**Hand-over after the visit: milling robot for timber panels**

The customer makes wall and roof elements from timber panels. Cutting, pocketing and bevelling are done by hand, and the joints vary too much. They want a six-axis milling robot arm on a straight floor track beside their table. Similar firms are asking, so plan for 25 machines a year.

**Work**
- Handle 210 kg at the tool flange, with a reach of 3,100 mm to the wrist centre.
- Travel at least 6.5 m along the table, at 1.5 m/s or more. The run must be extendable later without scrapping the first length.
- Cut clean through panels up to 2.7 m wide, with the tool upright. Panels lie from the table's near edge.
- Return to a point within ±0.1 mm.
- Spindle: at least 15 kW and 12,000 rpm.

**What it must fit**
- Table: 3.1 m wide, top 710 mm above the floor.
- Below table height, everything stays in a floor lane 2.6 m wide beside the table. Above that it may overhang the table.
- Tool flange to ISO 9409-1-160-6-M10; the customer has grippers for it.
- Tool holders HSK-F63, also in stock.
- 400 V three-phase. The controller and chiller stand at one end of the track and are not ours.
- The customer's extractor draws 0.44 m³/s. Chips settle in level ducts and hoses below 18 m/s.

**Conditions**
- Two shifts, with chips and fine dust everywhere. Nobody will grease it daily.
- Hall at 5 to 40 °C.
- Wrist sealed to IP65.
- Running into the end of travel at full speed must not wreck the machine.

**Money**
- Factory cost about €200,000 without controller, chiller and extractor.
- One-off tooling for the whole machine at most €150,000.

Processes and suppliers are open.

The designer's answer:

**What the brief amounts to**

The hard cases are 210 kg at full stretch, a through cut 2.7 m across the table, a full-speed run into the track's end, and chips on every sliding face. The mass of the arm (1,200 kg) and of the carriage with its pedestal (1,700 kg) are estimates.

**Getting the cutter across the table**

1. *Arm lengths.* Axis 2 stands 750 mm out from axis 1. The link arm is 1,150 mm long; the forearm is 1,200 mm long with a 41 mm drop. Reach is 750 + 1,150 + 1,201 = 3,101 mm.

2. *The arm stands off the track's middle.* Axis 1 is 405 mm toward the table, on a pedestal whose head overhangs the table's edge, with its seat at 1,250 mm. For a through cut the wrist is 615 mm below axis 2, so it reaches √(2,351² − 615²) = 2,269 mm beyond that axis. The spindle hangs 450 mm further out. Axis 1 is 400 mm from the table, so the cutter gets 750 + 2,269 + 450 − 400 = 3,069 mm across. Over the track's middle it would get 2,664 mm, and fail.

**A track that lives in chips**

3. *Fixed cover, straddling carriage.* Bellows would use up track length at both ends and collect chips in their folds. A fixed sheet cover has no moving joint. The carriage is a portal over it, 16 mm clear on top, and its runners pass under the skirts to the rails.

4. *Profile rails.* With the loaded arm over the table, the tilting moment is about 23 kN·m. Across a gauge of 0.98 m that shifts 23 kN from one rail to the other, and the far rail normally carries only about 15 kN. It is pulled upward, so rollers on plain rails would lift off. Size 45 rails with six blocks hold both ways.

5. *Rack and repeating beds.* A ball screw cannot be extended. A module 4 rack can: each bed is 238 tooth pitches long, 2,991 mm, so the pitch runs on. Three beds give 6.6 m of travel. The rails butt away from the bed joints and bridge them.

6. *Track drive.* A 22 N·m motor, a 16:1 gearbox and a pinion of 90 mm pitch radius give 22 × 16 × 0.85 / 0.09 = 3.3 kN, and 9.1 kN at peak. The controller must limit the speed to 1.89 m/s, about 3,200 rpm at the motor; the motor's full 4,700 rpm would give 2.8 m/s, too much for the end stops.

7. *End of travel.* Two absorbers at each end share the carriage, the payload and a motor still pushing: (½ × 3,110 × 1.89² + 9,100 × 0.4) / 2 = 4.6 kJ each. The motor's spinning rotor adds about 0.2 kJ to each. They are rated 7 kJ. Their stroke is 0.4 m: one of 0.1 m would load axis 1 with three times its drive's peak when the arm is stretched across the track.

**Holding 210 kg at full stretch**

8. *Axis 2 needs help.* The payload asks 210 × 9.81 × 2.59 = 5.3 kN·m, and the arm itself about 6. The motor through 241:1 gives 22 × 241 × 0.85 = 4.5 kN·m continuously. A counterweight 1.08 m behind axis 2 would weigh some 660 kg. A hydraulic cylinder with two gas accumulators does it instead: 2,099 mm² × 16.8 MPa × 0.198 m = 7.0 kN·m with the link arm level, at 20 °C. That leaves about 4.3 kN·m for the motor.

9. *Axis 3* needs about 4.4 kN·m and has 22 × 251 × 0.85 = 4.7, a margin that errors in the estimated masses could use up.

10. *Reducers.* Axes 1 to 3 have two-stage cycloidal units with angular-contact main bearings. They carry each link without a second bearing and keep play small.

11. *Wrist.* Motors 4 and 5 sit behind the elbow, where they balance the forearm, and drive forward through tubular shafts. Motor 6 sits inside the forearm, and a belt in the swing housing takes its drive round axis 5. Axis 4 gives 9 × 153 × 0.85 = 1.17 kN·m and axis 5 slightly more, so a 210 kg load must keep its centre within about 0.5 m of both axes, with the wrist's own weight allowed for. Axis 6 gives 9 × 121 × 0.85 = 0.93 kN·m, which allows about 0.45 m from its own line.

12. *Axis 1 turns 185° each way.* A fixed lug would stop it short of a full turn. Two aluminium buffers therefore push a pin along a slot, 137 mm each way, before it stops. An overrun crushes a buffer, which is then replaced.

**Chips, cables and oil**

13. *Extraction.* A hose trailing over 7 m of floor would kink and wear. A slotted duct beside the track, with rubber lips and a towed trolley, keeps the moving hose short. A mast and boom carry it over the arm. A pneumatic cylinder lowers the hood 200 mm to the cutter and lifts it for tool changes.

14. *Cables* reach the carriage in an energy chain inside a sheet duct, then rise through the hollow of axis 1. Motor cores go up loose in a braid there, because that length twists.

15. *Lubrication.* A central pump oils the rack pinion and all six blocks.

**Making 25 a year within the tooling limit**

- *Base, column, link arm, wrist body:* ductile iron, sand cast. Dies would break the tooling limit; patterns and core boxes suit this volume. The shapes need draft, cores with a way out, and 3 mm of stock on milled faces.
- *Forearm, swing housing:* A356, sand cast, because their mass counts against axes 2 and 3.
- *Gear case, motor bell:* turned 6061, with no pattern to pay for.
- *Beds, carriage, pedestal:* sawn tube and cut plate, welded and stress-relieved. Rail, block and robot seats are milled afterwards, so weld distortion is cut away.
- *Rack and track pinion:* induction-hardened teeth. *Wrist spur gears:* 16MnCr5, hobbed and case-hardened.
- *Hub covers:* sintered PA12, with no mould for 50 pieces a year.
- *Bought:* motors in two sizes, reducers, rails, absorbers, accumulators, 20 kW spindle, slotted duct, energy chain.

**Assembly and service**

1. Join, level and anchor the beds; fit rails, blocks and racks.
2. Lower the carriage onto the blocks and add end stops and covers. Roll the carriage aside to reach the cover screws beneath it, then fit its drive, mesh the pinion and add the cable duct.
3. Bolt on the pedestal, then base and column with reducer 1, then the link arm.
4. Fit the forearm. Build the wrist on a bench and bolt it on; slide in motors 4 and 5 with their shafts.
5. Pin in the counterbalance; add spindle, hood, suction duct, mast, hose and harnesses.
6. Fill with oil and set each axis at its mastering mark.

In service, the wrist is unbolted from the forearm to reach motor 6, which then comes off alone once its set screw is undone through a plugged hole; the belt is changed under the side cover, and the suction duct is swept out through its end cap.

**Check against the brief**

- Reach 3,100 mm: met, 3,101.
- 210 kg: not shown at full stretch and 20 °C, with the load's centre at the flange: axis 2 uses about 4.3 of 4.5 kN·m and axis 3 about 4.4 of 4.7, on estimated masses. Both must be worked out from the drawn parts; each 0.1 m further out adds 0.2. Missed for long holding with the link arm raised about 45° and the forearm level: the cylinder's lever is shorter there, and axis 2 needs about 4.9. Missed also for long holding at full stretch in a hall at 5 °C: the gas pressure is 5% lower, and axis 2 needs about 4.7. Its peak of 12.2 covers moves, and the brake must take long waits; for slow work under this load the counterbalance or motor 2 must be made stronger. The fitted spindle set weighs under 100 kg.
- Travel and speed: met, 6.6 m and 1.89 m/s.
- Extendable: met for beds and racks. An added bed needs a longer chain and feed cables, and the short rails at that end are exchanged for full ones.
- 2.7 m panels: met, 3,069 mm.
- ±0.1 mm: to be tested.
- Spindle: met, 20 kW and 14,000 rpm, HSK-F63.
- Lane: met, 2,345 mm from the suction duct's feet to the far runner.
- Tool flange and 400 V: met, with six M10 on a 160 mm circle, and motors and spindle rated 400 V.
- Air speed: met if the duct's lips seal, with 25 m/s in the hose and 21 in the level duct; leakage is to be tested. It drops to about 17 inside the trolley, where chips fall.
- Two shifts in chips and dust: life not shown; that of reducers, bearings, belt and seals must be worked out.
- No daily greasing: met by the pump; refill interval to be tested.
- 40 °C: missed for the counterbalance; the rest is to be tested. After a quick stroke the gas may reach 390 bar, against a 400 bar rating, and nothing stops it from going higher. The manifold needs a safety valve set to 400 bar at most. To keep it shut in normal work, larger accumulators on a wider manifold must be worked out that still give 16.8 MPa with the link arm level.
- IP65: to be tested.
- End of travel: on the track the absorbers take the energy at 1.89 m/s, about 4.8 of 7 kJ each. The shock on an arm stretched across the track is to be tested: 1.89² × 1.8 / (2 × 0.4) = 8.0 kN·m on average on axis 1, against a drive peak of 10.5. That leaves room for uneven braking and the estimated masses; a stroke of 0.1 m would bring about 32. The buffers of axis 1 are sized for 6.7 kJ, and 210 kg at full reach would bring about 10 kJ at the full 123° a second. The spindle set would still bring about 7.2 kJ, so with every tool the controller must limit axis 1 to 80° a second: that makes it 10 × (80 / 123)² = 4.2 kJ, and leaves room for a motor still pushing. Missed for axes 2 and 3: at full stretch and speed, 210 kg brings about 4.8 kJ to one polyurethane buffer of 56 × 30 mm, which is too much. Both axes need aluminium crush buffers, as on axis 1; their size and the strength of the cast lugs and the reducers' bearings must be worked out, for 4.8 kJ over 30 mm already means 160 kN. Axes 4 to 6 have no end stops in the model; stops, or limits that hold when a drive fails, must be added.
- Cost and tooling: not costed; parts, patterns and assembly must be priced against €200,000 and €150,000 before release. Repeated beds, two motor sizes, sand castings and welded plate serve them.

Open weak spots: the cable loop at the elbow bends tighter than is usual and is a wearing part; a wider loop must be found. The mast stands within the arm's sweep, so the controller must keep the arm off it; that barred zone is still to be agreed with the customer.

**To do next**

The model that follows has neither of these yet, and both hold up its release:

1. Protect the counterbalance from overpressure, and strengthen it or motor 2.
2. Re-equip the stops of axes 2 and 3, and secure the ends of axes 4 to 6.

design.py (build123d, millimetres) builds the pieces and their assembly, and ends with product, the parts list, where each made piece names the folder of its shop programs. Its other words: bodies: what moves as one, the first standing still; joins: how the copies of a body hold; joints: a tree, each at 0 in the pose drawn; stops: copies that meet at the end of a range; loops: pins that close a linkage; couples: gears, screws, belts and cables; followers: pushed along until they touch; cables: drawn only; order: each copy with the way it comes from, and how far; show: about six seconds of the product at work; stands: false if it is held, hung or bolted down; mounted: what a wall, door or bench holds; pushed: stays until it is moved on; bends: pressed aside as the other moves; yearly: how many are made in a year; spec: the ratings, loads, sizes and flows of such a product; drives: what moves each axis; tools: tool points with their payload; harnesses: wires and cables with their ends, holds and runs, cut to length; tolerances: datums, sizes and fits that matter, by piece. Part 1 of 7:

FILE: design.py
"""Six-axis timber milling robot, 210 kg and 3,100 mm, on a covered floor track."""
import math
from bisect import bisect
from dataclasses import dataclass
from functools import cache
from itertools import accumulate

from build123d import *


X, Y, Z = Vector(1, 0, 0), Vector(0, 1, 0), Vector(0, 0, 1)
CUT = Mode.SUBTRACT
PITCH = {3: 0.5, 4: 0.7, 5: 0.8, 6: 1, 8: 1.25, 10: 1.5, 12: 1.75, 16: 2, 20: 2.5, 24: 3}
TAP_DRILL = {3: 2.5, 4: 3.3, 5: 4.2, 6: 5, 8: 6.8, 10: 8.5, 12: 10.2, 16: 14, 20: 17.5, 24: 21}
DRILL_POINT = 0.3
STOCK = 3  # on the machined faces of castings
LEAD_IN, LEAD_SLOPE = 1.5, math.tan(math.radians(30))  # at the mouth of each seat
LUG_DRAFT = 2
PORT_D, PORT_PITCH = 16, 1.5  # DIN 3852-1


def facing(way, x=0, y=0, z=0, across=None):
    """The plane through a point that looks along way."""
    return Plane((x, y, z), x_dir=across or (Y if abs(way.X) > 0.9 else X), z_dir=way)


def polar(r, angle, x=0, y=0):
    return x + r * math.cos(math.radians(angle)), y + r * math.sin(math.radians(angle))


def circle_of(count, d, first=None):
    """Points on a bolt circle, half a step off the axes unless the first angle is given."""
    return [polar(d / 2, (180 / count if first is None else first) + k * 360 / count) for k in range(count)]


def corners(w, h, x=0, y=0):
    return [(x + i * w / 2, y + j * h / 2) for i in (-1, 1) for j in (-1, 1)]


def square(x0, x1, y0, y1):
    return [(x0, y0), (x1, y0), (x1, y1), (x0, y1)]


def mirrored(half):
    return [*half, *[(-x, y) for x, y in reversed(half)]]


def heading(way, x=0, y=0, z=0, across=None):
    return facing(way, x, y, z, across).location


@dataclass
class Holes:
    """Like holes in a face that looks out of the metal. kind: through, blind, flat, pocket, bore, ream, pin (reamed to the drill's point), tap, dowel (reamed through) or nut (tapped through). fine: the pitch of a fine thread."""
    face: Plane
    spots: list
    d: float
    depth: float
    kind: str = "through"
    fine: float = 0
    lead: float = 0

    @property
    def pitch(self):
        return self.fine or PITCH.get(self.d, 0)

    @property
    def core(self):
        return self.d - self.fine if self.fine else TAP_DRILL.get(self.d)

    def places(self, frame=Location(), lift=0):
        return [frame * self.face.location * Pos(u, v, lift) for u, v in self.spots]


@dataclass
class Seat:
    """A round milled face (depth 0) or bore in a casting, which is open inside the diameter cored."""
    face: Plane
    d: float
    depth: float = 0
    cored: float = 0
    stock: float = STOCK
    lead: float = LEAD_IN


def oil_port(name, face, reach):
    """The thread for a plug, and the way on from it."""
    return {name: Holes(face, MIDDLE, PORT_D, 14, "tap", PORT_PITCH), f"{name} way": Holes(face, MIDDLE, 12, reach)}


def dowels(face, *spots, kind="pin"):
    return Holes(face, list(spots), DOWEL_D, DOWEL_LENGTH / 2 + 1, kind)


def dimple(face):
    """A mastering mark."""
    return Holes(face, MIDDLE, 4, 0.6, "blind")


def round_from(face, r, angle, lift=0):
    """The plane at a point round the face's axis, its x pointing outward."""
    return Plane(face.location * Rot(0, 0, angle) * Pos(r, 0, lift))


def looking(plane, way, *p):
    return Plane(plane.location * heading(way, *p))


@dataclass
class Turned:
    """A turned piece from z = 0 up. Steps are (d, length) or (d, d at the far end, length); grooves, and recesses in the bore (z, width, root d); threads (d, z0, z1); keys (d, z, length)."""
    outer: list
    inner: list = ()
    grooves: list = ()
    threads: list = ()
    keys: list = ()
    edge: float = 0.5
    recesses: list = ()

    @property
    def length(self):
        return sum(step[-1] for step in self.outer)

    def span(self, k):
        start = sum(step[-1] for step in self.outer[:k])
        return start, start + self.outer[k][-1]

    def side(self, steps, out):
        """The (r, z) line of the outside (out 1) or of the bore (-1), every standing edge chamfered."""
        points, z = [], 0
        for k, step in enumerate(steps):
            r0, r1, top = step[0] / 2, step[-2] / 2, z + step[-1]
            drops = (out * (r0 - steps[k - 1][-2] / 2) if k else 99, out * (r1 - steps[k + 1][0] / 2) if k + 1 < len(steps) else 99)
            a, b = (self.edge if drop > self.edge + 0.3 and r0 == r1 else 0 for drop in drops)
            points += [(r0 - out * a, z), (r0, z + a), (r1, top - b), (r1 - out * b, top)]
            z = top
        return list(dict.fromkeys(points))

    @property
    def profile(self):
        bore, depth = self.side(self.inner, -1), sum(step[-1] for step in self.inner)
        if depth < self.length:
            bore = [*bore[:-2], *[(r, depth) for r, _ in bore[-2:-1]], (0, depth), (0, self.length)]
        return self.side(self.outer, 1) + bore[::-1]


@dataclass
class Plate:
    """A flat piece on z = 0. Windows (x, y, d) and through holes are cut with the outline; the others are drilled."""
    points: list
    t: float
    holes: list = ()
    windows: list = ()
    radius: float = 4


@dataclass
class Bar:
    """A length of square (box) or round tube along z, with the mitres of its ends."""
    shape: str
    w: float
    h: float
    wall: float
    length: float
    mitres: tuple = (0, 0)
    holes: list = ()


@dataclass(frozen=True)
class Motor:
    square: float
    length: float
    flange: float
    spigot: float
    circle: float
    screw: int
    shaft: float
    shaft_length: float

    def holes(self, face, depth, kind="tap"):
        return Holes(face, circle_of(4, self.circle), self.screw, depth, kind)


@dataclass(frozen=True)
class Cycloid:
    """A two-stage cycloidal reducer; z = 0 is the case's seat, and the output looks along +z."""
    pilot: float
    back: float
    flange: float
    flange_t: float
    out: float
    carrier: float
    case_circle: float
    case_screw: int
    out_circle: float
    out_screw: int
    crank_circle: float
    sun: float
    hollow: float = 0

    @property
    def stop_r(self):
        return self.flange / 2 + STOP_OUT

    @property
    def middle(self):
        return (self.out - self.back) / 2 - 9

    @property
    def first_stage(self):
        return (self.crank_circle - self.sun) / self.sun


@dataclass(frozen=True)
class Tray:
    """A box folded from one sheet, floor on z = 0. Its rim rises along y by slope; the lid is screwed on from the ends (x) or from the sides."""
    w: float
    h: float
    deep: float
    slope: float = 0
    endways: bool = True

    def rim(self, y):
        return self.deep + y * math.tan(math.radians(self.slope))

    @property
    def span(self):
        return self.h / math.cos(math.radians(self.slope))

    @property
    def overhang(self):
        """Of the lid, at the shallow side."""
        return round(self.rim(LID_DEEP) - self.deep)

    @property
    def lid(self):
        return Tray(self.w + 2 * BOX_T + (not self.endways), self.span + 2 * BOX_T + self.endways + self.overhang, LID_DEEP, endways=self.endways)

    @property
    def lid_place(self):
        return Pos(0, 0, self.deep) * Rot(self.slope, 0, 0) * Pos(0, -self.overhang / 2, BOX_T + BOX_R) * Rot(180, 0, 0)

    def wall_holes(self, spot, d):
        return [Holes(facing(s * X, s * self.w / 2, spot.Y, spot.Z) if self.endways else facing(s * Y, 0, s * self.h / 2, spot.Z), MIDDLE, d, BOX_T) for s in (-1, 1)]


MIDDLE = [(0, 0)]
PLAY = 0.04  # off the diameter of pilots and slip fits
TIGHT, SNUG = 0.05, 0.012  # on the diameter of press fits, and of bearing seats (k6, M7) and hubs behind a circlip; dowels and seals have their nominal size
M24_RELIEF = 19.6  # DIN 76 undercut
CLIP_GROOVE = (1.1, 13.4)  # DIN 471, for a shaft of 14
O_RING, O_RING_GROOVE, O_RING_DEEP = 2.5, 3.3, 2  # ISO 3601-2: the cord, and its groove's width and depth
CLINCH = {4: (5.4, 7.9, 2), 6: (8.7, 11, 4)}  # self-clinching nuts: hole, body, height
DOWEL_D, DOWEL_LENGTH = 10, 20
KEYS = {14: (5, 5, 3), 19: (6, 6, 3.5), 20: (6, 6, 3.5), 28: (5, 5, 3), 32: (10, 8, 5), 40: (12, 8, 5), 50: (14, 9, 5.5)}  # DIN 6885: width, height, depth in the shaft; the 28 shaft is hollow, and takes a small key beside its press fit

# ---------------------------------------------------------------- axes and pose
SEAT_Z = 1250
SHOULDER_X, SHOULDER_Z = 750, 590
LINK_LENGTH, FOREARM_LENGTH, FOREARM_DROP, HAND_LENGTH = 1150, 1200, 41, 240
POSE = {"A1": -39, "A2": -30, "A3": 99, "A4": 0, "A5": -69, "A6": 0}
LIMITS = {"A1": (-185, 185), "A2": (-120, 70), "A3": (-120, 155), "A4": (-350, 350), "A5": (-125, 125), "A6": (-350, 350)}
TRACK_X = -405
FLOOR = Location()
TRACK = Pos(TRACK_X, 0, 0)
BASE = Pos(0, 0, SEAT_Z)
COLUMN = BASE * Rot(0, 0, POSE["A1"])
LINK = COLUMN * Pos(SHOULDER_X, 0, SHOULDER_Z) * Rot(0, POSE["A2"], 0)
ARM = LINK * Pos(LINK_LENGTH, 0, 0) * Rot(0, POSE["A3"], 0)
WRIST = ARM * Pos(FOREARM_LENGTH, 0, -FOREARM_DROP)
HAND = WRIST * Rot(0, POSE["A5"], 0)

# ---------------------------------------------------------------- motors and reducers
MAIN_MOTOR = Motor(square=190, length=290, flange=18, spigot=180, circle=215, screw=12, shaft=32, shaft_length=58)
WRIST_MOTOR = Motor(square=126, length=238, flange=12, spigot=110, circle=145, screw=8, shaft=19, shaft_length=30)
REDUCER_1 = Cycloid(pilot=410, back=6, flange=490, flange_t=76, out=127, carrier=360, case_circle=452, case_screw=16, out_circle=300, out_screw=20, crank_circle=260, sun=160, hollow=120)
REDUCER_2 = Cycloid(pilot=325, back=60, flange=386, flange_t=30, out=70, carrier=280, case_circle=356, case_screw=16, out_circle=220, out_screw=20, crank_circle=154, sun=22)
REDUCER_3 = Cycloid(pilot=255, back=50, flange=304, flange_t=25, out=62, carrier=216, case_circle=281, case_screw=12, out_circle=172, out_screw=16, crank_circle=116, sun=16)
CASE_SCREWS, OUT_SCREWS = 16, 12
RING_PINS, PIN_D, ECCENTRIC, DISC_T, CRANK_D, SPUR_T = 40, 10, 2, 20, 24, 14
PINION_1_R, PINION_1_Z, PINION_T = 19.5, 370, 18
INPUT_BEARING, TUBE_SEAL, CORE_BEARING = (45, 55, 20), (125, 150, 12), (14, 20, 12)  # bore, diameter, width
INPUT_HUB, DOG_SCREW, DOG_LENGTH, DOG_D, DOG_TIP, DOG_Z = 50, 8, 12, 5.5, 4, 30  # ISO 4028: its tip stands in a hole that is drilled in the motor's shaft, opposite the key
DOG_THREAD = Holes(facing(-X, -INPUT_HUB / 2, 0, DOG_Z), MIDDLE, DOG_SCREW, (INPUT_HUB - MAIN_MOTOR.shaft) / 2 + 1, "nut")
DOG_SEAT = Holes(facing(-X, -MAIN_MOTOR.shaft / 2, 0, DOG_Z), MIDDLE, DOG_D + 0.1, DOG_TIP - 0.5, "flat")
DRAIN_1 = Holes(facing(-X, -REDUCER_1.pilot / 2, 0, 95.5), MIDDLE, 10, 16, "nut", 1)  # at the lowest point of the oil, just over the lip seal

# ---------------------------------------------------------------- end stops and mastering
# Each buffer lies along its axis's way round, and is squeezed against a cast lug 2 degrees past the end of the range
BUFFER_D, BUFFER_H, BUFFER_STUD, STOP_OUT, STOP_LIFT = 56, 30, 20, 47, 30
LUG_W, LUG_T, NOSE_W, NOSE_T, NOSE_LIFT = 62, 48, 44, 46, 12
NOSE_ANGLES = {"A2": -137, "A3": 180}  # on the link arm
A2_STOPS, A3_STOPS = [(-2.5, -1), (138.5, 1)], [(42.5, 1), (-7.5, -1)]  # the angle of each lug's face, and the way round that it looks
# The resolvers count within one turn of a motor. A gauge's pin drops into a notch at these positions, and on the wrist a pointer meets its mark
MASTERED = {"A1": -20, "A2": -90, "A3": 110}  # axes 4 to 6 at 0
GAUGE_D, GAUGE_REACH, GAUGE_THREAD, GAUGE_LIFT, GAUGE_1_ANGLE = 8, 70, 45, 21, 137
NOTCHES = {REDUCER_1: MASTERED["A1"] - GAUGE_1_ANGLE, REDUCER_2: NOSE_ANGLES["A2"] - MASTERED["A2"], REDUCER_3: NOSE_ANGLES["A3"] + MASTERED["A3"]}
POINTER_D, POINTER_SET = 6, 10


def buffer_holes(face, c, stops):
    return {f"buffer {k}": Holes(looking(round_from(face, c.stop_r, angle, STOP_LIFT), Vector(0, *polar(1, 90 - way * (90 - LUG_DRAFT)))), MIDDLE, 16, BUFFER_STUD + 4, "tap") for k, (angle, way) in enumerate(stops)}


def gauge_holes(face):
    return {"thread": Holes(face, MIDDLE, GAUGE_D, 20, "tap"), "way": Holes(face, MIDDLE, TAP_DRILL[GAUGE_D], GAUGE_THREAD + 3)}


def gauge_face(face, c, angle, lift):
    return looking(round_from(face, c.flange / 2 + GAUGE_REACH, angle, lift), X)


def pointer_hole(face, kind="pin"):
    return Holes(face, MIDDLE, POINTER_D, POINTER_SET + 1, kind)


# ---------------------------------------------------------------- base
FOOT, FOOT_T, FOOT_PAD, BASE_TOP = 830, 32, 222, 228
TOWER_X, TOWER_Z, TOWER_Y, BASE_DUCT_Z = -372, 315, 110, 100
LEDGE_X, LEDGE_Y, LEDGE_Z, DRAG_X = (-320, -212), 70, 201, -284
TOWER_TOP, LEDGE = facing(Z, -350, 0, TOWER_Z), facing(Z, z=LEDGE_Z)
BASE_LEVELS = [(20, 345, 215), (44, 341, 215), (186, 236, 200), (200, 218, 200)]  # z, half width, corner radius
BASE_ROOM = [(-60, 318, 195), (38, 321, 198), (130, 254, 190), (190, 174, 168)]  # the wall thickens inward, up to the heads of the gear's screws
FORK_SLOT = [(87, 170), (173, 170), (235, 92), (149, 92)]  # x, z
FOOT_BOLTS = corners(600, 744) + corners(744, 600)
FOOT_PINS = [(-360, -360), (360, 360)]
BASE_SEATS = [Seat(facing(Z, z=BASE_TOP), 408, cored=120), Seat(facing(Z, z=BASE_TOP), REDUCER_1.carrier, 5, 120),
              *[Seat(facing(-Z, x, y), 280) for x, y in corners(FOOT_PAD + FOOT / 2, FOOT_PAD + FOOT / 2)]]
BASE_HOLES = {
    "foot": Holes(facing(Z, z=FOOT_T), FOOT_BOLTS, 25, FOOT_T),  # washers in place of spot faces
    "pin": Holes(facing(Z, z=FOOT_T), FOOT_PINS, 16, FOOT_T + STOCK, "dowel"),
    "gear spot": Holes(facing(-Z, z=190), circle_of(OUT_SCREWS, REDUCER_1.out_circle), 34, 2, "flat"),
    "gear": Holes(facing(-Z, z=192), circle_of(OUT_SCREWS, REDUCER_1.out_circle), 22, 31),
    "box": Holes(facing(-X, TOWER_X, 0, 180), corners(110, 220), 8, 14, "tap"),
    "cap": Holes(TOWER_TOP, [(0, y) for y in (-88, -30, 30, 88)], 20, 35, "tap"),
    "cap dowel": dowels(TOWER_TOP, (0, -59), (0, 59)),
    "rail": Holes(LEDGE, [(-246, y) for y in (-48, 0, 48)], 16, 26, "tap"),
    "rail dowel": Holes(LEDGE, [(DRAG_X, y) for y in (-40, 40)], 20, 21, "pin"),
    "gear dowel": dowels(facing(Z, z=BASE_TOP - 5), (REDUCER_1.out_circle / 2, 0)),
    "earth": Holes(facing(Z, z=FOOT_T), [(-150, 392)], 8, FOOT_T - 12, "nut")}

# ---------------------------------------------------------------- rotating column; rows are x, z0, z1, y0, y1, fullness
COLUMN_Z, COLUMN_WALL, CHEEK_Y, MOTOR_2_Y = 350, 15, -105, 75
COLUMN_ROWS = [(-345, 440, 505, -110, 80, 3), (-290, 412, 518, -146, 125, 3.5), (-190, 380, 522, -162, 155, 4), (-50, 368, 528, -168, 168, 4), (100, 366, 615, -168, 165, 3.5),
               (250, 368, 685, -156, 140, 3.2), (400, 376, 735, -122, 105, 3.2), (550, 384, 772, -96, 76, 3.5), (740, 392, 790, -92, 52, 3.5)]
COLUMN_FOOT = [(0, COLUMN_Z - STOCK), (245, COLUMN_Z - STOCK), (245, 388), (236, 398), (200, 418), (140, 432), (0, 432)]
SHOULDER_BARREL = [(0, CHEEK_Y - STOCK), (204, CHEEK_Y - STOCK), (212, CHEEK_Y + 6), (215, 0), (212, 14), (198, 34), (150, 64), (136, MOTOR_2_Y + STOCK), (0, MOTOR_2_Y + STOCK)]
LUG_TOP = SHOULDER_Z + 210  # the upper stop lug stays below the barrel, on which the casting lies to be milled
MOTOR_1_FACE = facing(Z, -175, 0, 530)
MOTOR_2_FACE = facing(Y, SHOULDER_X, MOTOR_2_Y, SHOULDER_Z)
GEAR_1_FACE = facing(-Z, z=COLUMN_Z)
GEAR_2_FACE = facing(-Y, SHOULDER_X, CHEEK_Y, SHOULDER_Z)
BALANCE_Y, BALANCE_PIVOT, BALANCE_CRANK, PIN_SEAT, TAIL_T = -270, (-330, 620), 200, 40, 115
PIVOT_FACE = facing(-Y, BALANCE_PIVOT[0], BALANCE_Y + 28.2, BALANCE_PIVOT[1])
TAIL_FACE, TAIL_LENGTH = Plane(PIVOT_FACE.offset(-59).origin, x_dir=(0.6, 0, -0.8), z_dir=-Y), 190
# The pivot pin is overhung, and stands deep in a thick boss. A gusset ties the tail's back to the column, behind motor 1; its rows are z, x0, x1, y0, y1
PIVOT_BOSS, PIVOT_DEPTH, PIVOT_CORE, GUSSET_ROWS = 88, 70, 34, [(480, -330, -280, -150, -50), (605, -356, -300, -155, -128)]
OIL_ROOF, CORE_HOLE = 398, facing(Y, 340, 142, 545)
INPUT_SEAT, SEAL_SEAT = facing(-Z, MOTOR_1_FACE.origin.X, 0, OIL_ROOF), facing(-Z, z=OIL_ROOF)
COLUMN_PADS = [facing(Y, 215, 158, 490), facing(-Z, 625, 0, 352)]
COLUMN_PORTS = [facing(s * Y, 0, s * 246, 389) for s in (-1, 1)]  # axis 1 is filled at one until it runs out of the other, two thirds up the pinion
BRACKET_FACE, POST_FACE, CABLE_WAY = facing(Z, 110, 0, 645), facing(Z, 60, -105, 605), 108
GLAND_YS = (-35, 35)  # the dress pack and the arm's harness rise side by side through axis 1
COLUMN_SEATS = [Seat(GEAR_1_FACE, 500, cored=400), Seat(GEAR_1_FACE, REDUCER_1.pilot, 8, 400),
                Seat(INPUT_SEAT, INPUT_BEARING[1] - SNUG, INPUT_BEARING[2], 49, lead=0), Seat(SEAL_SEAT, TUBE_SEAL[1], TUBE_SEAL[2] + 2, 142),
                Seat(MOTOR_1_FACE, 240, cored=174), Seat(MOTOR_1_FACE, MAIN_MOTOR.spigot, 5, 174),
                Seat(GEAR_2_FACE, 414, cored=319), Seat(GEAR_2_FACE, REDUCER_2.pilot, 58, 319),
                Seat(PIVOT_FACE, PIVOT_BOSS + 4, cored=PIVOT_CORE), Seat(PIVOT_FACE, PIN_SEAT, PIVOT_DEPTH, PIVOT_CORE),
                Seat(MOTOR_2_FACE, 330, cored=174), Seat(MOTOR_2_FACE, MAIN_MOTOR.spigot, 8, 174)]
COLUMN_HOLES = {
    "gear 1": Holes(GEAR_1_FACE, circle_of(CASE_SCREWS, REDUCER_1.case_circle), 16, 28, "tap"),
    "gear 2": Holes(GEAR_2_FACE, circle_of(CASE_SCREWS, REDUCER_2.case_circle), 16, 30, "tap"),
    "motor 1": MAIN_MOTOR.holes(MOTOR_1_FACE, 21),
    "motor 2": MAIN_MOTOR.holes(MOTOR_2_FACE, 21),
    "dowel 1": dowels(GEAR_1_FACE, (REDUCER_1.case_circle / 2, 0)),
    "dowel 2": dowels(GEAR_2_FACE, (REDUCER_2.case_circle / 2, 0)),
    **buffer_holes(GEAR_2_FACE, REDUCER_2, A2_STOPS),
    "pivot": Holes(PIVOT_FACE.offset(-PIVOT_DEPTH), MIDDLE, 24, TAIL_T - PIVOT_DEPTH, "nut"),
    "whip": Holes(TAIL_FACE, [(120, 0), (TAIL_LENGTH, 0)], 12, 22, "tap"),
    "post": Holes(POST_FACE, MIDDLE, 12, 20, "tap"),
    **{f"clamp {k}": Holes(pad, MIDDLE, 12, 20, "tap") for k, pad in enumerate(COLUMN_PADS)},
    "bracket": Holes(BRACKET_FACE, MIDDLE, 12, 22, "tap"),
    "oil": Holes(MOTOR_2_FACE, [(0, -142), (0, 142)], PORT_D, 54, "nut", PORT_PITCH),
    **oil_port("fill", COLUMN_PORTS[0], 56), **oil_port("level", COLUMN_PORTS[1], 56)}

# ---------------------------------------------------------------- link arm
LINK_Y, LINK_PARTING, LINK_FLOOR, LINK_OUTER, LINK_WALL, ELBOW_Y = -170, -202, -212, -335, 15, -113
LINK_ROWS = [(-202, -205, 200, -312, -178), (10, -216, 200, -326, -178), (128, -207, 185, -328, -178), (263, -182, 158, -328, -178), (397, -158, 137, -326, -178), (530, -145, 126, -322, -178),
             (718, -137, 121, -316, -178), (879, -139, 129, -310, -178), (1013, -152, 147, -304, -178), (1140, -166, 166, -298, -178), (1317, -167, 167, -292, -178)]
HUB_2, HUB_3 = facing(Y, 0, LINK_Y), facing(Y, LINK_LENGTH, LINK_Y)
FLOOR_2, FLOOR_3 = facing(-Y, 0, LINK_FLOOR), facing(-Y, LINK_LENGTH, LINK_FLOOR)
EAR_FACE = facing(-Y, 0, -328, BALANCE_CRANK)
EYE_SLOT, HUB_HOLE = 50, 60
STOP_NOSES = {"A2": (facing(-Y, 0, CHEEK_Y), REDUCER_2), "A3": (facing(-Y, LINK_LENGTH, ELBOW_Y), REDUCER_3)}  # the face that each runs over
LINK_CLAMPS, LINK_BOX_PADS = [(390, -45), (930, -15)], [(440, 50), (760, 50)]
# The scoop lets the counterbalance's rod pass over the hub as the arm dips: its section, across the rod's lowest line and up from the hub's floor
SCOOP_PLANE, SCOOP = Plane((0, BALANCE_CRANK, 0), x_dir=(*polar(1, -18), 0), z_dir=(*polar(1, -108), 0)), [(-400, 28), (32, 28), (175, 122), (175, 220), (-400, 220)]
HUB_POCKETS, HUB_COVER_TOPS, HUB_COVER_T, HUB_POSTS = (138, 118), (110, 74), 3.5, circle_of(3, 130, 0)
LINK_SEATS = [Seat(HUB_2, 350, cored=114), Seat(HUB_2, REDUCER_2.carrier, 5, 114), Seat(HUB_3, 280, cored=114), Seat(HUB_3, REDUCER_3.carrier, 5, 114),
              Seat(EAR_FACE, 110, cored=34), Seat(EAR_FACE, PIN_SEAT, 112, 34)]
LINK_HOLES = {
    "spot 2": Holes(FLOOR_2.offset(2), circle_of(OUT_SCREWS, REDUCER_2.out_circle), 34, 2, "flat"),
    "gear 2": Holes(FLOOR_2, circle_of(OUT_SCREWS, REDUCER_2.out_circle), 22, 37),
    "spot 3": Holes(FLOOR_3.offset(2), circle_of(OUT_SCREWS, REDUCER_3.out_circle), 28, 2, "flat"),
    "gear 3": Holes(FLOOR_3, circle_of(OUT_SCREWS, REDUCER_3.out_circle), 17.5, 37),
    "dowel 2": dowels(HUB_2.offset(-5), (REDUCER_2.out_circle / 2, 0)),
    "dowel 3": dowels(HUB_3.offset(-5), (REDUCER_3.out_circle / 2, 0)),
    **{f"{axis} gauge {part}": holes for axis, nose in STOP_NOSES.items() for part, holes in gauge_holes(gauge_face(*nose, NOSE_ANGLES[axis], GAUGE_LIFT)).items()},
    "pin": Holes(EAR_FACE.offset(-112), MIDDLE, 24, 40, "nut"),
    "clamp": Holes(facing(-Y, y=LINK_OUTER), LINK_CLAMPS, 12, 20, "tap"),
    **{f"cover {k}": Holes(floor.offset(2), HUB_POSTS, 6, 14, "tap") for k, floor in ((2, FLOOR_2), (3, FLOOR_3))},
    "box": Holes(facing(Y, y=LINK_Y), [(x, -z) for x, z in LINK_BOX_PADS], 12, 20, "tap")}

# ---------------------------------------------------------------- forearm
ARM_REAR, ARM_FRONT, ARM_WALL, REAR_WALL, MOTOR_3_Y, WRIST_D, SHAFT_OFFSET = -196, 770, 11, 24, 128, 238, 84
ARM_ROWS = [(ARM_REAR - STOCK, -212, 163, -98, 104, 5), (-100, -208, 168, -104, 118, 4.5), (20, -200, 168, -106, 120, 4), (150, -188, 148, -106, 118, 3.4), (300, -170, 104, -112, 116, 2.6),
            (460, -159, 80, -116, 116, 2.1), (620, -159, 77, -118, 118, 2), (ARM_FRONT + STOCK, -160, 78, -119, 119, 2)]
GEAR_3_FACE, MOTOR_3_FACE = facing(-Y, y=ELBOW_Y), facing(Y, y=MOTOR_3_Y)
MOTOR_4_FACE, MOTOR_5_FACE = (facing(-X, ARM_REAR, 0, s * SHAFT_OFFSET - FOREARM_DROP) for s in (1, -1))
WRIST_FACE = facing(X, ARM_FRONT, 0, -FOREARM_DROP)
WRIST_PILOT, WRIST_BOLTS = 204, circle_of(12, 220)
LOAD_PADS, LOAD_PAD_Z = corners(380, 70, 22), 180
ARM_PADS = [facing(-Y, 410, ELBOW_Y - STOCK, -15), facing(Y, 410, 124, -15), facing(Y, -140, 122, -125)]
ARM_PORT = facing(-Z, 0, -50, -206)  # turned up it fills the gear of axis 3, turned down it drains it
ARM_GLAND = facing(Y, 215, 112, -85)
ARM_SEATS = [Seat(GEAR_3_FACE, 330, cored=249), Seat(GEAR_3_FACE, REDUCER_3.pilot, 52, 249), Seat(GEAR_3_FACE.offset(-78), 42, 18, 34),
             Seat(MOTOR_3_FACE, 280, cored=174), Seat(MOTOR_3_FACE, MAIN_MOTOR.spigot, 8, 174),
             Seat(facing(-X, ARM_REAR, 0, -24), 420), Seat(MOTOR_4_FACE, WRIST_MOTOR.spigot, 8, 104), Seat(MOTOR_5_FACE, WRIST_MOTOR.spigot, 8, 104),
             Seat(WRIST_FACE, 250, cored=200), Seat(WRIST_FACE, WRIST_PILOT, 42, 200)]
ARM_HOLES = {
    "gear 3": Holes(GEAR_3_FACE, circle_of(CASE_SCREWS, REDUCER_3.case_circle), 12, 29, "tap"),
    "motor 3": MAIN_MOTOR.holes(MOTOR_3_FACE, 21),
    "motor 4": WRIST_MOTOR.holes(MOTOR_4_FACE, REAR_WALL, "nut"),
    "motor 5": WRIST_MOTOR.holes(MOTOR_5_FACE, REAR_WALL, "nut"),
    "wrist": Holes(WRIST_FACE, WRIST_BOLTS, 8, 21, "tap"),
    "dowel 3": dowels(GEAR_3_FACE, (REDUCER_3.case_circle / 2, 0)),
    **buffer_holes(GEAR_3_FACE, REDUCER_3, A3_STOPS),
    **oil_port("oil", ARM_PORT, 84),
    "load": Holes(facing(Z, z=LOAD_PAD_Z), LOAD_PADS, 10, 20, "tap"),
    **{f"clamp {k}": Holes(pad, MIDDLE, 12, 36, "nut") for k, pad in enumerate(ARM_PADS)}}

# ---------------------------------------------------------------- wrist, from its centre
PLATE_X, CASE_X, CASE_FRONT, ROLL_X = ARM_FRONT - FOREARM_LENGTH, -390, -270, -232
MOTOR_6_X = PLATE_X - 30
SPUR_MODULE, PINION_TEETH, WHEEL_TEETH, WHEEL_T, BACKLASH = 2, 21, 63, 20, 0.15
WHEEL_5_X, WHEEL_4_X, PINION_X, PINION_END = -385, -360, -442, -335
BEVEL_5, BEVEL_6 = (3, 27, 13, 33, 58), (2.5, 17, 9, 16, 30)  # module, teeth, face, front and back of the hub from the apex
BARREL_R, BARREL_Y, FORK_Y, CAP_Y = 76, 56, 59, 92
BARREL_BACK, FORK_BACK, POCKET_Y, COVER_Y = -66, -69, -84, -122  # on the belt's side
# The gear case and the wrist body each keep their own oil: seals on the tube shaft shut the first at both ends, and two on the trunnion shut the second. Bore, diameter, width
BELL_SEAL, QUILL_SEAL, TRUNNION_SEAL, CROSS_SEAL = (25, 47, 7), (30, 47, 7), (75, 95, 8), (18, 28, 7)
BELT_SPAN, PULLEY_TEETH, BELT_PITCH, BELT_W, BELT_Y = 115, 22, 8, 20, -98
BELT_T, ROLLER_THROW = 2.4, 3  # the toothed roller, as large as the pulleys, runs inside the belt; turning its hub takes up 1 of belt either way
ROLLER_AT = (BELT_SPAN / 2 - ROLLER_THROW, 10.8)
PULLEY_R = PULLEY_TEETH * BELT_PITCH / math.pi / 2 - 0.69
PULLEY_HUB, PULLEY_RECESS, PULLEY_TRACK = 25, 42, (5.5, 28.5)
PULLEY_HOLES = Holes(facing(Z, z=PULLEY_HUB), circle_of(3, 31), 4, 11, "tap")  # for the outer flange, which comes off to change the belt, and for a puller
PULLEY_FLANGE = Turned([(PULLEY_RECESS - 0.2, 3.6), (60, 1.6)], [(23, 1.6), (39, 3.6)], edge=0.2)
PULLEY_FLANGE_HOLES = Holes(facing(Z, z=PULLEY_FLANGE.inner[0][1]), PULLEY_HOLES.spots, 4.5, PULLEY_FLANGE.inner[0][1])
ROLLER_FACE = facing(-Y, ROLLER_AT[0] + ROLLER_THROW, POCKET_Y, ROLLER_AT[1])
NOSE_X = 166
RATIO_4, RATIO_5, RATIO_6 = 51, 53, 121
NECK_ROWS = [(-214, -60, 60, -60, 60, 2.1), (-170, -54, 54, -55, 55, 2.4), (-110, -50, 50, -51, 51, 3), (-40, -50, 50, -50, 50, 3.2)]
ROLL_FACE = facing(-X, ROLL_X - 4)
ROLL_BOLTS, BEND_BOLTS, HAND_BOLTS = circle_of(12, 150), circle_of(12, 128), circle_of(12, 80)
HAND_DOWEL, HAND_DOWEL_R = (8, 16), 53
GEAR_4_BOLTS, GEAR_5_BOLTS = circle_of(12, 188, 0), circle_of(12, 194)
GEAR_6_BOLTS = circle_of(12, 188)
WRIST_BODY_SEATS = [Seat(facing(Y, y=BARREL_Y), 160, cored=84), Seat(facing(Y, y=BARREL_Y), 90, 16, 84, lead=1),
                    Seat(facing(-Y, y=BARREL_BACK), 160, cored=84), Seat(facing(-Y, y=BARREL_BACK), 90, 26, 84, lead=0), Seat(facing(-Y, y=BARREL_BACK), 95 - SNUG, 20, 90, lead=1),
                    Seat(ROLL_FACE, 212, cored=58), Seat(ROLL_FACE, 170, 4, 58, lead=1), Seat(ROLL_FACE.offset(-4), 81, 5, 58, lead=0), Seat(ROLL_FACE.offset(-9), 64, 60, 58)]
HEAD_RELIEF = (-27, 5, 130)  # behind the flange, for the screws' heads: depth from its face, width, root diameter
WRIST_BODY_HOLES = {
    "roll": Holes(ROLL_FACE.offset(-4), ROLL_BOLTS, 11, 18),
    "bend": Holes(facing(Y, y=BARREL_Y), BEND_BOLTS, 10, 19, "tap"),
    "pointer": pointer_hole(facing(Y, -127, 55)),
    "mark": dimple(facing(Y, ROLL_X, 102)),
    "oil": Holes(facing(-Y, -130, -55), MIDDLE, PORT_D, 24, "nut", PORT_PITCH)}
COVER_OUTLINE = (84, 50)  # radii about axis 5 and about the belt's far pulley
COVER_SCREWS = [(x, s * z) for x, z in [(-66, 38), (0, 76), (72, 56), (BELT_SPAN + 26, 33)] for s in (-1, 1)]
CAP_FACE, COVER_FACE, NOSE_FACE = facing(Y, y=CAP_Y), facing(-Y, y=COVER_Y), facing(X, NOSE_X)
SWING_SEATS = [Seat(CAP_FACE, 250, cored=156), Seat(CAP_FACE, 210, 8, 156),
               Seat(facing(-Y, 40, COVER_Y), 258), Seat(facing(-Y, y=POCKET_Y), 112, cored=74), Seat(facing(-Y, y=POCKET_Y), 80, 16, 74),
               Seat(facing(-Y, BELT_SPAN, POCKET_Y), 50), Seat(facing(-Y, BELT_SPAN, POCKET_Y), 40, 54), Seat(ROLLER_FACE, 32),
               Seat(NOSE_FACE, 216), Seat(NOSE_FACE, 172, 8)]
SWING_HOLES = {
    "gear 5": Holes(CAP_FACE.offset(-8), GEAR_5_BOLTS, 8, 18, "tap"),
    "cap": Holes(CAP_FACE, circle_of(4, 223), 5, CAP_Y - FORK_Y, "nut"),
    "gear 6": Holes(NOSE_FACE, GEAR_6_BOLTS, 8, 18, "tap"),
    "trunnion": Holes(facing(-Y, y=POCKET_Y), circle_of(4, 94), 6, 15, "nut"),
    "roller": Holes(ROLLER_FACE, MIDDLE, 8, 15, "nut"),
    "mark": dimple(facing(-X, -120.5, 68)),
    "cover": Holes(COVER_FACE, COVER_SCREWS, 5, 12, "tap")}
SHAFT_SPOTS = [(0, SHAFT_OFFSET), (0, -SHAFT_OFFSET)]
CASE_TIES, CASE_PINS = [(-90, 0), (90, 0)], [(-84, 36), (84, 40)]
MOTOR_BELL = Turned([(WRIST_PILOT - PLAY, PLATE_X - MOTOR_6_X), (WRIST_D, CASE_X - PLATE_X)], [(WRIST_MOTOR.spigot, 5), (40, 57), (BELL_SEAL[1], 8)])
COUPLING_R, SET_SCREW, SET_SCREW_ZS, SET_SCREW_ANGLE = 17, 6, (13, 41), 120
# Motor 6 comes off alone: its set screw is undone through this hole, and coupling and core shaft stay. A motor whose brake is stuck is unbolted and turned until the screw shows
KEY_HOLE = looking(round_from(Plane.XY, WRIST_PILOT / 2, 180 + SET_SCREW_ANGLE, SET_SCREW_ZS[0] + 4), X)
BELL_REAR, BELL_FRONT = facing(-Z), facing(Z, z=MOTOR_BELL.length)
MOTOR_BELL_HOLES = {
    "motor": WRIST_MOTOR.holes(BELL_REAR, 16),
    "coupling": Holes(BELL_REAR, SHAFT_SPOTS, 40, 50, "flat"),
    "tie": Holes(BELL_REAR, CASE_TIES, 9, MOTOR_BELL.length),
    "key": Holes(KEY_HOLE, MIDDLE, 10, 12, "tap", 1),
    "key way": Holes(KEY_HOLE, MIDDLE, 9, 83),
    "bearing": Holes(BELL_FRONT, SHAFT_SPOTS, 37 - SNUG, 9, "bore", lead=0.8),
    "seal": Holes(BELL_FRONT.offset(-9), SHAFT_SPOTS, 32, 12, "bore"),
    "bolt": Holes(BELL_FRONT, WRIST_BOLTS, 9, 40),
    "pin": Holes(BELL_FRONT, CASE_PINS, 8, 11, "ream")}
GEAR_CASE = Turned([(WRIST_D, CASE_FRONT - CASE_X)], [(144, 53), (110, 20), (172, 47)], grooves=[(44, 2, WRIST_D - 1.6), (81, 2, WRIST_D - 1.6)])
CASE_REAR, CASE_FACE = facing(-Z), facing(Z, z=GEAR_CASE.length)
CASE_SIDE = facing(Vector(polar(1, 210)), *polar(WRIST_D / 2, 210), 30, Z)
GEAR_CASE_HOLES = {
    "lobe": Holes(CASE_REAR, SHAFT_SPOTS, 50, PINION_END - CASE_X, "pocket"),
    "bearing": Holes(CASE_REAR.offset(CASE_X - PINION_END), SHAFT_SPOTS, 37 - SNUG, 9.3, "bore"),
    "oil": Holes(CASE_SIDE, MIDDLE, PORT_D, 48, "nut", PORT_PITCH),
    "pointer": pointer_hole(facing(Z, 108, 0, GEAR_CASE.length), "ream"),
    "relief": Holes(CASE_REAR.offset(CASE_X - PINION_END - 9.3), SHAFT_SPOTS, 32, 2, "pocket"),
    "tie": Holes(CASE_REAR, CASE_TIES, 8, 23, "tap"),
    "pin": Holes(CASE_REAR, [(u, -v) for u, v in CASE_PINS], 8, 11, "ream"),
    "bolt": Holes(CASE_REAR, WRIST_BOLTS, 9, 52),
    "head": Holes(CASE_FACE, WRIST_BOLTS, 14, 68, "flat"),
    "gear": Holes(CASE_FACE, GEAR_4_BOLTS, 8, 19, "tap")}


def pinion_blank(wheel_x):
    rear = wheel_x - 1 - CASE_X
    return Turned([(19 + SNUG, 43), (20 + SNUG, 9), (24, rear), (SPUR_MODULE * (PINION_TEETH + 2), WHEEL_T + 2), (24, PINION_END - wheel_x - WHEEL_T - 1), (20 + SNUG, 9)], keys=[(19, 14, 20)])


WHEEL_4, WHEEL_5 = (Turned([(SPUR_MODULE * (WHEEL_TEETH + 2), WHEEL_T)], [(bore, WHEEL_T)]) for bore in (50, 28))
SHAFT_X = ARM_REAR - FOREARM_LENGTH + WRIST_MOTOR.shaft_length + 2
END_PLAY = 3  # the front stub slides in its coupling
SHAFT_LENGTH = PINION_X - 2 - END_PLAY - SHAFT_X
SHAFT_STUB = Turned([(19 - PLAY / 2, 32), (22, 30), (34, 4), (29.7, 16)], keys=[(19, 14, 20)])
STUB_REACH = SHAFT_STUB.span(2)[1]
CONNECTING_SHAFT = Bar("tube", 34, 34, 2, SHAFT_LENGTH - 2 * STUB_REACH)  # hollow, so that it whirls only above 6,500 rpm
TUBE_TAIL = 14  # runs in the motor bell's seal
TUBE_SHAFT = Turned([(23, BELL_SEAL[0] - 0.4, 2), (BELL_SEAL[0], TUBE_TAIL - 2), (28 + TIGHT, 20), (29.6, 131), (30 + SNUG, 20), (35, 137), (30 + SNUG, 9), (29.6, 10), (28, 25)], [(15, 354), CORE_BEARING[1:]],
                    keys=[(28, TUBE_TAIL + z, 12) for z in (10, 333.5)])
CORE_X = MOTOR_6_X + WRIST_MOTOR.shaft_length + 2
GEAR_SPACER = Turned([(36, 10)], [(30, 10)])
SHAFT_TIP = BEVEL_6[3] - 3  # from the apex of the small mitre gears
CORE_LENGTH = -SHAFT_TIP - CORE_X
CORE_SHAFT = Turned([(14, CORE_LENGTH)], grooves=[(CORE_LENGTH - z, *CLIP_GROOVE) for z in (18.1, 3)], keys=[(14, 14, 20), (14, CORE_LENGTH - 10, 12)])
CROSS_SHAFT = Turned([(14, 18), (15 + SNUG, 9), (CROSS_SEAL[0], 39), (CROSS_SEAL[0] - 0.4, 17, 2), (15 + SNUG, 9), (14, 30)], grooves=[(z, *CLIP_GROOVE) for z in (1.9, 103)], keys=[(14, 10, 12), (14, 91, 20)], edge=0.4)
QUILL = Turned([(80, 5), (64 - PLAY, 60), (62, 99)], [(47 - SNUG, 18), (42, 137), (47 - SNUG, 9)], grooves=[(12, O_RING_GROOVE, 64 - 2 * O_RING_DEEP)])
SLEEVE_Y, SLEEVE_BORE = -31, [(32 - SNUG, 9), (CROSS_SEAL[1], 41), (32 - SNUG, 9)]
# The reducer alone locates axis 5: the support bearing's inner ring slides on the trunnion (g5), clear of its shoulder. The flats clear the roller's hub
TRUNNION, TRUNNION_FLATS = Turned([(44, 12), (72, 74.6, 2), (75 - PLAY / 2, 23), (80 - PLAY, 16), (108, 6)], SLEEVE_BORE), 94
TRUNNION_HOLES = Holes(facing(Z, z=TRUNNION.length), SWING_HOLES["trunnion"].spots, 6.6, 6)
IDLER_SLEEVE = Turned([(40 + TIGHT, 53), (48, 6)], [(32, 9), SLEEVE_BORE[1], (32, 9)])  # its seats are bored H7, and close by 0.02 as it is pressed in
GEAR_CAP = Turned([(236, 22), (208, 204, 22), (204, 196, 9), (196, 178, 5), (44, 36, 16)], [(212, 16), (182, 36)])  # the boss carries the dress pack's clamp on the line of axis 5
GEAR_CAP_HOLES = Holes(facing(Z, z=22), SWING_HOLES["cap"].spots, 5.5, 22)
GEAR_CAP_STUD = Holes(facing(Z, z=GEAR_CAP.length), MIDDLE, 12, 13, "tap")
SIDE_COVER_T, GASKET_T = 6.35, 1
SIDE_COVER_HOLES = Holes(facing(Z, z=SIDE_COVER_T), COVER_SCREWS, 5.5, SIDE_COVER_T)
TOOL_FLANGE = Turned([(200, 30)], [(120, 6), (40, 12), (100, 12)], grooves=[(12, 3, 196)])  # ISO 9409-1-160-6-M10
FLANGE_FACE = facing(Z, z=TOOL_FLANGE.length)
TOOL_FLANGE_HOLES = {
    "head": Holes(FLANGE_FACE.offset(-12), HAND_BOLTS, 18, 4, "flat"),
    "gear": Holes(FLANGE_FACE.offset(-16), HAND_BOLTS, 11, 8),
    "dowel": Holes(facing(-Z, z=TOOL_FLANGE.inner[0][1]), circle_of(2, 2 * HAND_DOWEL_R, 0), HAND_DOWEL[0], HAND_DOWEL[1] / 2 + 1, "ream"),
    "tool": Holes(FLANGE_FACE, circle_of(6, 160), 10, 18, "tap"),
    "pointer": pointer_hole(facing(-Z, 90), "ream"),
    "pin": Holes(FLANGE_FACE, [(80, 0)], 10, 12, "ream")}

# ---------------------------------------------------------------- axis 1 stop: a pin that the buffers drag along a slot, for more than half a turn each way
STOP_R, STOP_T, DRAG, DRAG_NECK, DRAG_PLAY, DRAG_GROOVE, STOP_LUG_T = 288, 19.05, 137, 40, 0.4, 20, 56
CRUSH_D, CRUSH_H, CRUSH_PAD, CRUSH_FLATS = 44, 47, 3, 41
CRUSH_BUFFER = Turned([(16, BUFFER_STUD), (CRUSH_D, CRUSH_H)], grooves=[(BUFFER_STUD - 4, 4, 13)], threads=[(16, 0, BUFFER_STUD - 4)])
STOP_LUG_HOLES = [Holes(facing(s * Y, STOP_R, s * STOP_LUG_T / 2, REDUCER_1.flange_t), MIDDLE, 16, STOP_LUG_T / 2, "nut") for s in (-1, 1)]
GAUGE_1_FACE = gauge_face(Plane.XY, REDUCER_1, GAUGE_1_ANGLE, STOP_T / 2)
GAUGE_EAR = [polar(side, GAUGE_1_ANGLE - 90, *polar(REDUCER_1.flange / 2 + GAUGE_REACH - back, GAUGE_1_ANGLE)) for back, side in ((GAUGE_THREAD, -77), (GAUGE_THREAD, 16), (0, 16), (0, -14))]
STOP_FACE = facing(Z, TOWER_TOP.origin.X, 0, STOP_T)
STOP_PLATE = Plate([(TOWER_X, -150), (-324, -205), (-250, -205), *GAUGE_EAR, (-324, 205), (TOWER_X, 150)], STOP_T,
                   [Holes(STOP_FACE, BASE_HOLES["cap"].spots, 21, STOP_T), Holes(STOP_FACE, BASE_HOLES["cap dowel"].spots, DOWEL_D, STOP_T, "dowel"), *gauge_holes(GAUGE_1_FACE).values()], radius=6)
STOP_RAIL_T, STOP_RAIL_HEAD = 40, 17
STOP_RAIL = Plate(square(-319, -219, -190, 190), STOP_RAIL_T, [Holes(facing(Z, z=STOP_RAIL_T), BASE_HOLES[use].spots, *size) for use, size in
                                                              (("rail", (17.5, STOP_RAIL_T)), ("rail", (26, STOP_RAIL_HEAD, "flat")), ("rail dowel", (20, STOP_RAIL_T, "dowel")))], radius=0)
DRAG_PIN = Turned([(DRAG_NECK, DRAG_GROOVE - 1), (52, TOWER_Z - LEDGE_Z - STOP_RAIL_T - 1), (DRAG_NECK, DRAG_GROOVE - 1)], edge=1)

# ---------------------------------------------------------------- counterbalance, along z from its rear pivot
# Oil on the rod side, 2,100 mm2, against 1.88 litres of nitrogen: at 20 C, 125 bar with the link arm upright, 168 bar and 7 kN m with it level, 237 bar after the 388 stroke to A2 = 70
# A quick stroke heats the gas, to 390 bar at most in a hall at 40 C. The tie rods are drawn up to 40 kN each
# Piston and eyes are drawn up to 450 N m, by the piston's spanner holes and the rod's flats; the rear eye's seat is faced so that the accumulators stand upright
CRANK_AT = polar(BALANCE_CRANK, 90 - POSE["A2"], SHOULDER_X, SHOULDER_Z)
BALANCE_LENGTH = math.dist(CRANK_AT, BALANCE_PIVOT)

BALANCE = COLUMN * Pos(BALANCE_PIVOT[0], BALANCE_Y, BALANCE_PIVOT[1]) * Rot(0, math.degrees(math.atan2(CRANK_AT[0] - BALANCE_PIVOT[0], CRANK_AT[1] - BALANCE_PIVOT[1])), 0)
BORE, ROD_D, BUSH_D, TIE_RODS = 63, 36, 44, corners(68, 68)
REAR_EYE, REAR_FLAT = Turned([(144, 56)], [(BUSH_D, 56)], edge=1), 68
ROD_EYE, ROD_FLAT = Turned([(116, 44)], [(BUSH_D, 44)], edge=1), 54
END_CAP = Turned([(24, 36), (38, 6), (124, 22), (BORE - PLAY, 16)], grooves=[(31, 5, M24_RELIEF)], threads=[(24, 0, 31)])
END_CAP_HOLES = Holes(facing(Z, z=64), TIE_RODS, 12, 22, "nut")
END_CAP_VENT = Holes(facing(Z, z=END_CAP.length), [(25, 0)], 5, 38)  # the dry side of the piston breathes through it
END_CAP_FILTER = Holes(facing(-Z, z=END_CAP.span(2)[0]), END_CAP_VENT.spots, 8, 10, "pin")
TUBE_Z, TUBE_LENGTH, TUBE_SEAT, MANIFOLD_T = 96, 460, 14, 48
CYLINDER_TUBE = Turned([(83, TUBE_LENGTH - 16), (76 - PLAY, 16)], [(BORE, TUBE_LENGTH - 4), (BORE, BORE + 2.4, 4)], grooves=[(TUBE_LENGTH - 8, 4, 71.2)])
MANIFOLD_X, TIE_ROD_LENGTH = 146, TUBE_LENGTH + 72
MANIFOLD = Plate([(-MANIFOLD_X, -36), (-46, -48), (46, -48), (MANIFOLD_X, -36), (MANIFOLD_X, 36), (46, 48), (-46, 48), (-MANIFOLD_X, 36)], MANIFOLD_T, radius=10)
ACCUMULATORS = [(-113, 0), (113, 0)]
# The gland guides the rod, and the oil presses its collar on the floor of the manifold's chamber. The rod seal's groove is to ISO 5597, the wiper's seat to ISO 6195 B
# Its bore leaves room for the rod's chrome, and for closing as it is pressed in
ROD_GLAND_D, ROD_GLAND_Z, ROD_SEAL, WIPER_SEAT = 56, 32, (36, 6.3, 44), (46, 7)
ROD_GLAND = Turned([(64, 4), (ROD_GLAND_D + TIGHT, 16), (ROD_GLAND_D - 1, 34)], [(ROD_D + 2 * PLAY, 47), WIPER_SEAT], grooves=[(10, O_RING_GROOVE, ROD_GLAND_D - 2 * O_RING_DEEP)], recesses=[ROD_SEAL])
MANIFOLD_HOLES = {
    "tube": Holes(facing(-Z), MIDDLE, 76, TUBE_SEAT, "bore", lead=2.5),
    "chamber": Holes(facing(-Z, z=TUBE_SEAT), MIDDLE, 68, ROD_GLAND_Z - TUBE_SEAT, "pocket"),
    "port": Holes(facing(-Z), ACCUMULATORS, 20, 20, "tap", PORT_PITCH),
    "gland": Holes(facing(-Z, z=ROD_GLAND_Z), MIDDLE, ROD_GLAND_D, MANIFOLD_T - ROD_GLAND_Z + 1, "bore", lead=LEAD_IN),
    "tie": Holes(facing(Z, z=MANIFOLD_T), TIE_RODS, 13.5, MANIFOLD_T),
    "service": Holes(facing(Z, z=MANIFOLD_T), [(-80, 0), (80, 0)], PORT_D, 16, "tap", PORT_PITCH),
    **{f"gallery {k}": Holes(facing(s * X, s * MANIFOLD_X, 0, 23), MIDDLE, 14, MANIFOLD_X - 28, "blind") for k, s in enumerate((1, -1))},
    **{f"mouth {k}": Holes(facing(s * X, s * MANIFOLD_X, 0, 23), MIDDLE, PORT_D, 16, "tap", PORT_PITCH) for k, s in enumerate((1, -1))}}
SEAL_GROOVE, BAND_GROOVES = (17.9, 4.2, 52), [(4, 5.6, 60), (30.4, 5.6, 60)]  # the seal's to ISO 7425-1
PISTON = Turned([(BORE - 0.5, 40)], [(24, 40)], grooves=[SEAL_GROOVE, *BAND_GROOVES], threads=[(24, 40, 0)])
PISTON_HOLES = Holes(facing(-Z), circle_of(4, 43), 8, 10, "blind")
ROD_NECK, ROD_FLATS, ROD_FLAT_ZS = 33, 27, (688, 704)  # the flats lie on a neck, and so pass the seal's lip without touching it
ROD_BLANK, PISTON_ROD = (Turned([(24, 40), (d, 641), (d, ROD_NECK, 5), (ROD_NECK, 22), (24, 30)], grooves=[(33, 5, M24_RELIEF), (708, 5, M24_RELIEF)], threads=[(24, 0, 33), (24, 738, 713)])
                         for d in (ROD_D, ROD_D - 0.05))  # ground to f7
PIVOT_PIN = Turned([(24, 36), (PIN_SEAT - PLAY, PIVOT_DEPTH + REAR_EYE.length + 0.4), (64, 14)], grooves=[(31, 5, M24_RELIEF)], threads=[(24, 0, 31)])
CRANK_PIN = Turned([(24, 36), (PIN_SEAT - PLAY, 112), (64, 14)], grooves=[(31, 5, M24_RELIEF)], threads=[(24, 0, 31)])
PIN_FLATS, PIN_FLAT_H = 46, 10

# ---------------------------------------------------------------- spindle and its bracket, from the wrist centre
SPINDLE_X, SPINDLE_W, TIP_Z = 450, 190, -515
MOUNT_PILOT = 70
ADAPTER = Turned([(100 - PLAY, 5), (200, 20), (136, 70), (MOUNT_PILOT - PLAY, 5)], [(50, 100)])
ADAPTER_FACE = facing(Z, z=ADAPTER.span(2)[1])
ADAPTER_HOLES = {
    "flange": Holes(facing(-Z, z=5), TOOL_FLANGE_HOLES["tool"].spots, 11, 20),
    "pin": Holes(facing(-Z, z=5), TOOL_FLANGE_HOLES["pin"].spots, 10, 11, "ream"),
    "dowel": dowels(ADAPTER_FACE, (54, 0), kind="ream"),
    "plate": Holes(ADAPTER_FACE, circle_of(8, 108), 12, 26, "tap")}
MOUNT_X = HAND_LENGTH + ADAPTER_FACE.origin.Z - 5
MOUNT = Plate(square(-100, 100, -190, 250), SPINDLE_X - SPINDLE_W / 2 - MOUNT_X, radius=16)
LIFT_SCREW_ZS = (-90, 25, 140)
MOUNT_HOLES = {
    "head": Holes(facing(Z, z=MOUNT.t), ADAPTER_HOLES["plate"].spots, 20, 13, "flat"),
    "adapter": Holes(facing(Z, z=MOUNT.t - 13), ADAPTER_HOLES["plate"].spots, 13.5, MOUNT.t - 13),
    "spindle": Holes(facing(-Z), corners(130, 230), 13.5, MOUNT.t),
    "pilot": Holes(facing(-Z), MIDDLE, MOUNT_PILOT, 6, "bore", lead=1),
    "adapter dowel": dowels(facing(-Z), *ADAPTER_HOLES["dowel"].spots, kind="ream"),
    "spindle dowel": dowels(facing(Z, z=MOUNT.t), (0, -115), (0, 115), kind="ream"),
    "valves": Holes(facing(-Z), [(-60, -200), (60, -200)], 6, 13, "tap"),
    "clamp": Holes(facing(X, 100, 215, MOUNT.t / 2), MIDDLE, 12, 14, "tap"),
    "hood": Holes(facing(-X, -100, 0, MOUNT.t / 2), [(z, 0) for z in LIFT_SCREW_ZS], 8, 18, "tap")}
# The hood is a welded scoop behind the cutter, with its pipe on the far side. It stands raised for a change of tool, and a guided cylinder lets it down to the flutes
HOOD_AT, HOOD_BACK, HOOD_FRONT, HOOD_NOSE, HOOD_YS, HOOD_TOP, HOOD_FLOOR, HOOD_T, HOOD_DROP = (235, 190), 135, MOUNT_X - 2, 425, (-105, 275), -150, -222, 3.04, 200
LIFT_AT, LIFT_W, LIFT_T, LIFT_ZS, LIFT_BORE, YOKE_T = (415, -137.7), 110, 50, (-125, 160), 32, 12
LIFT_BOLTS, YOKE_BOLTS, BRUSH_BOLTS = corners(43, 220, LIFT_AT[0], sum(LIFT_ZS) / 2), corners(40, 26, *LIFT_AT), [(x, HOOD_FLOOR + 14) for x in (210, 380)]
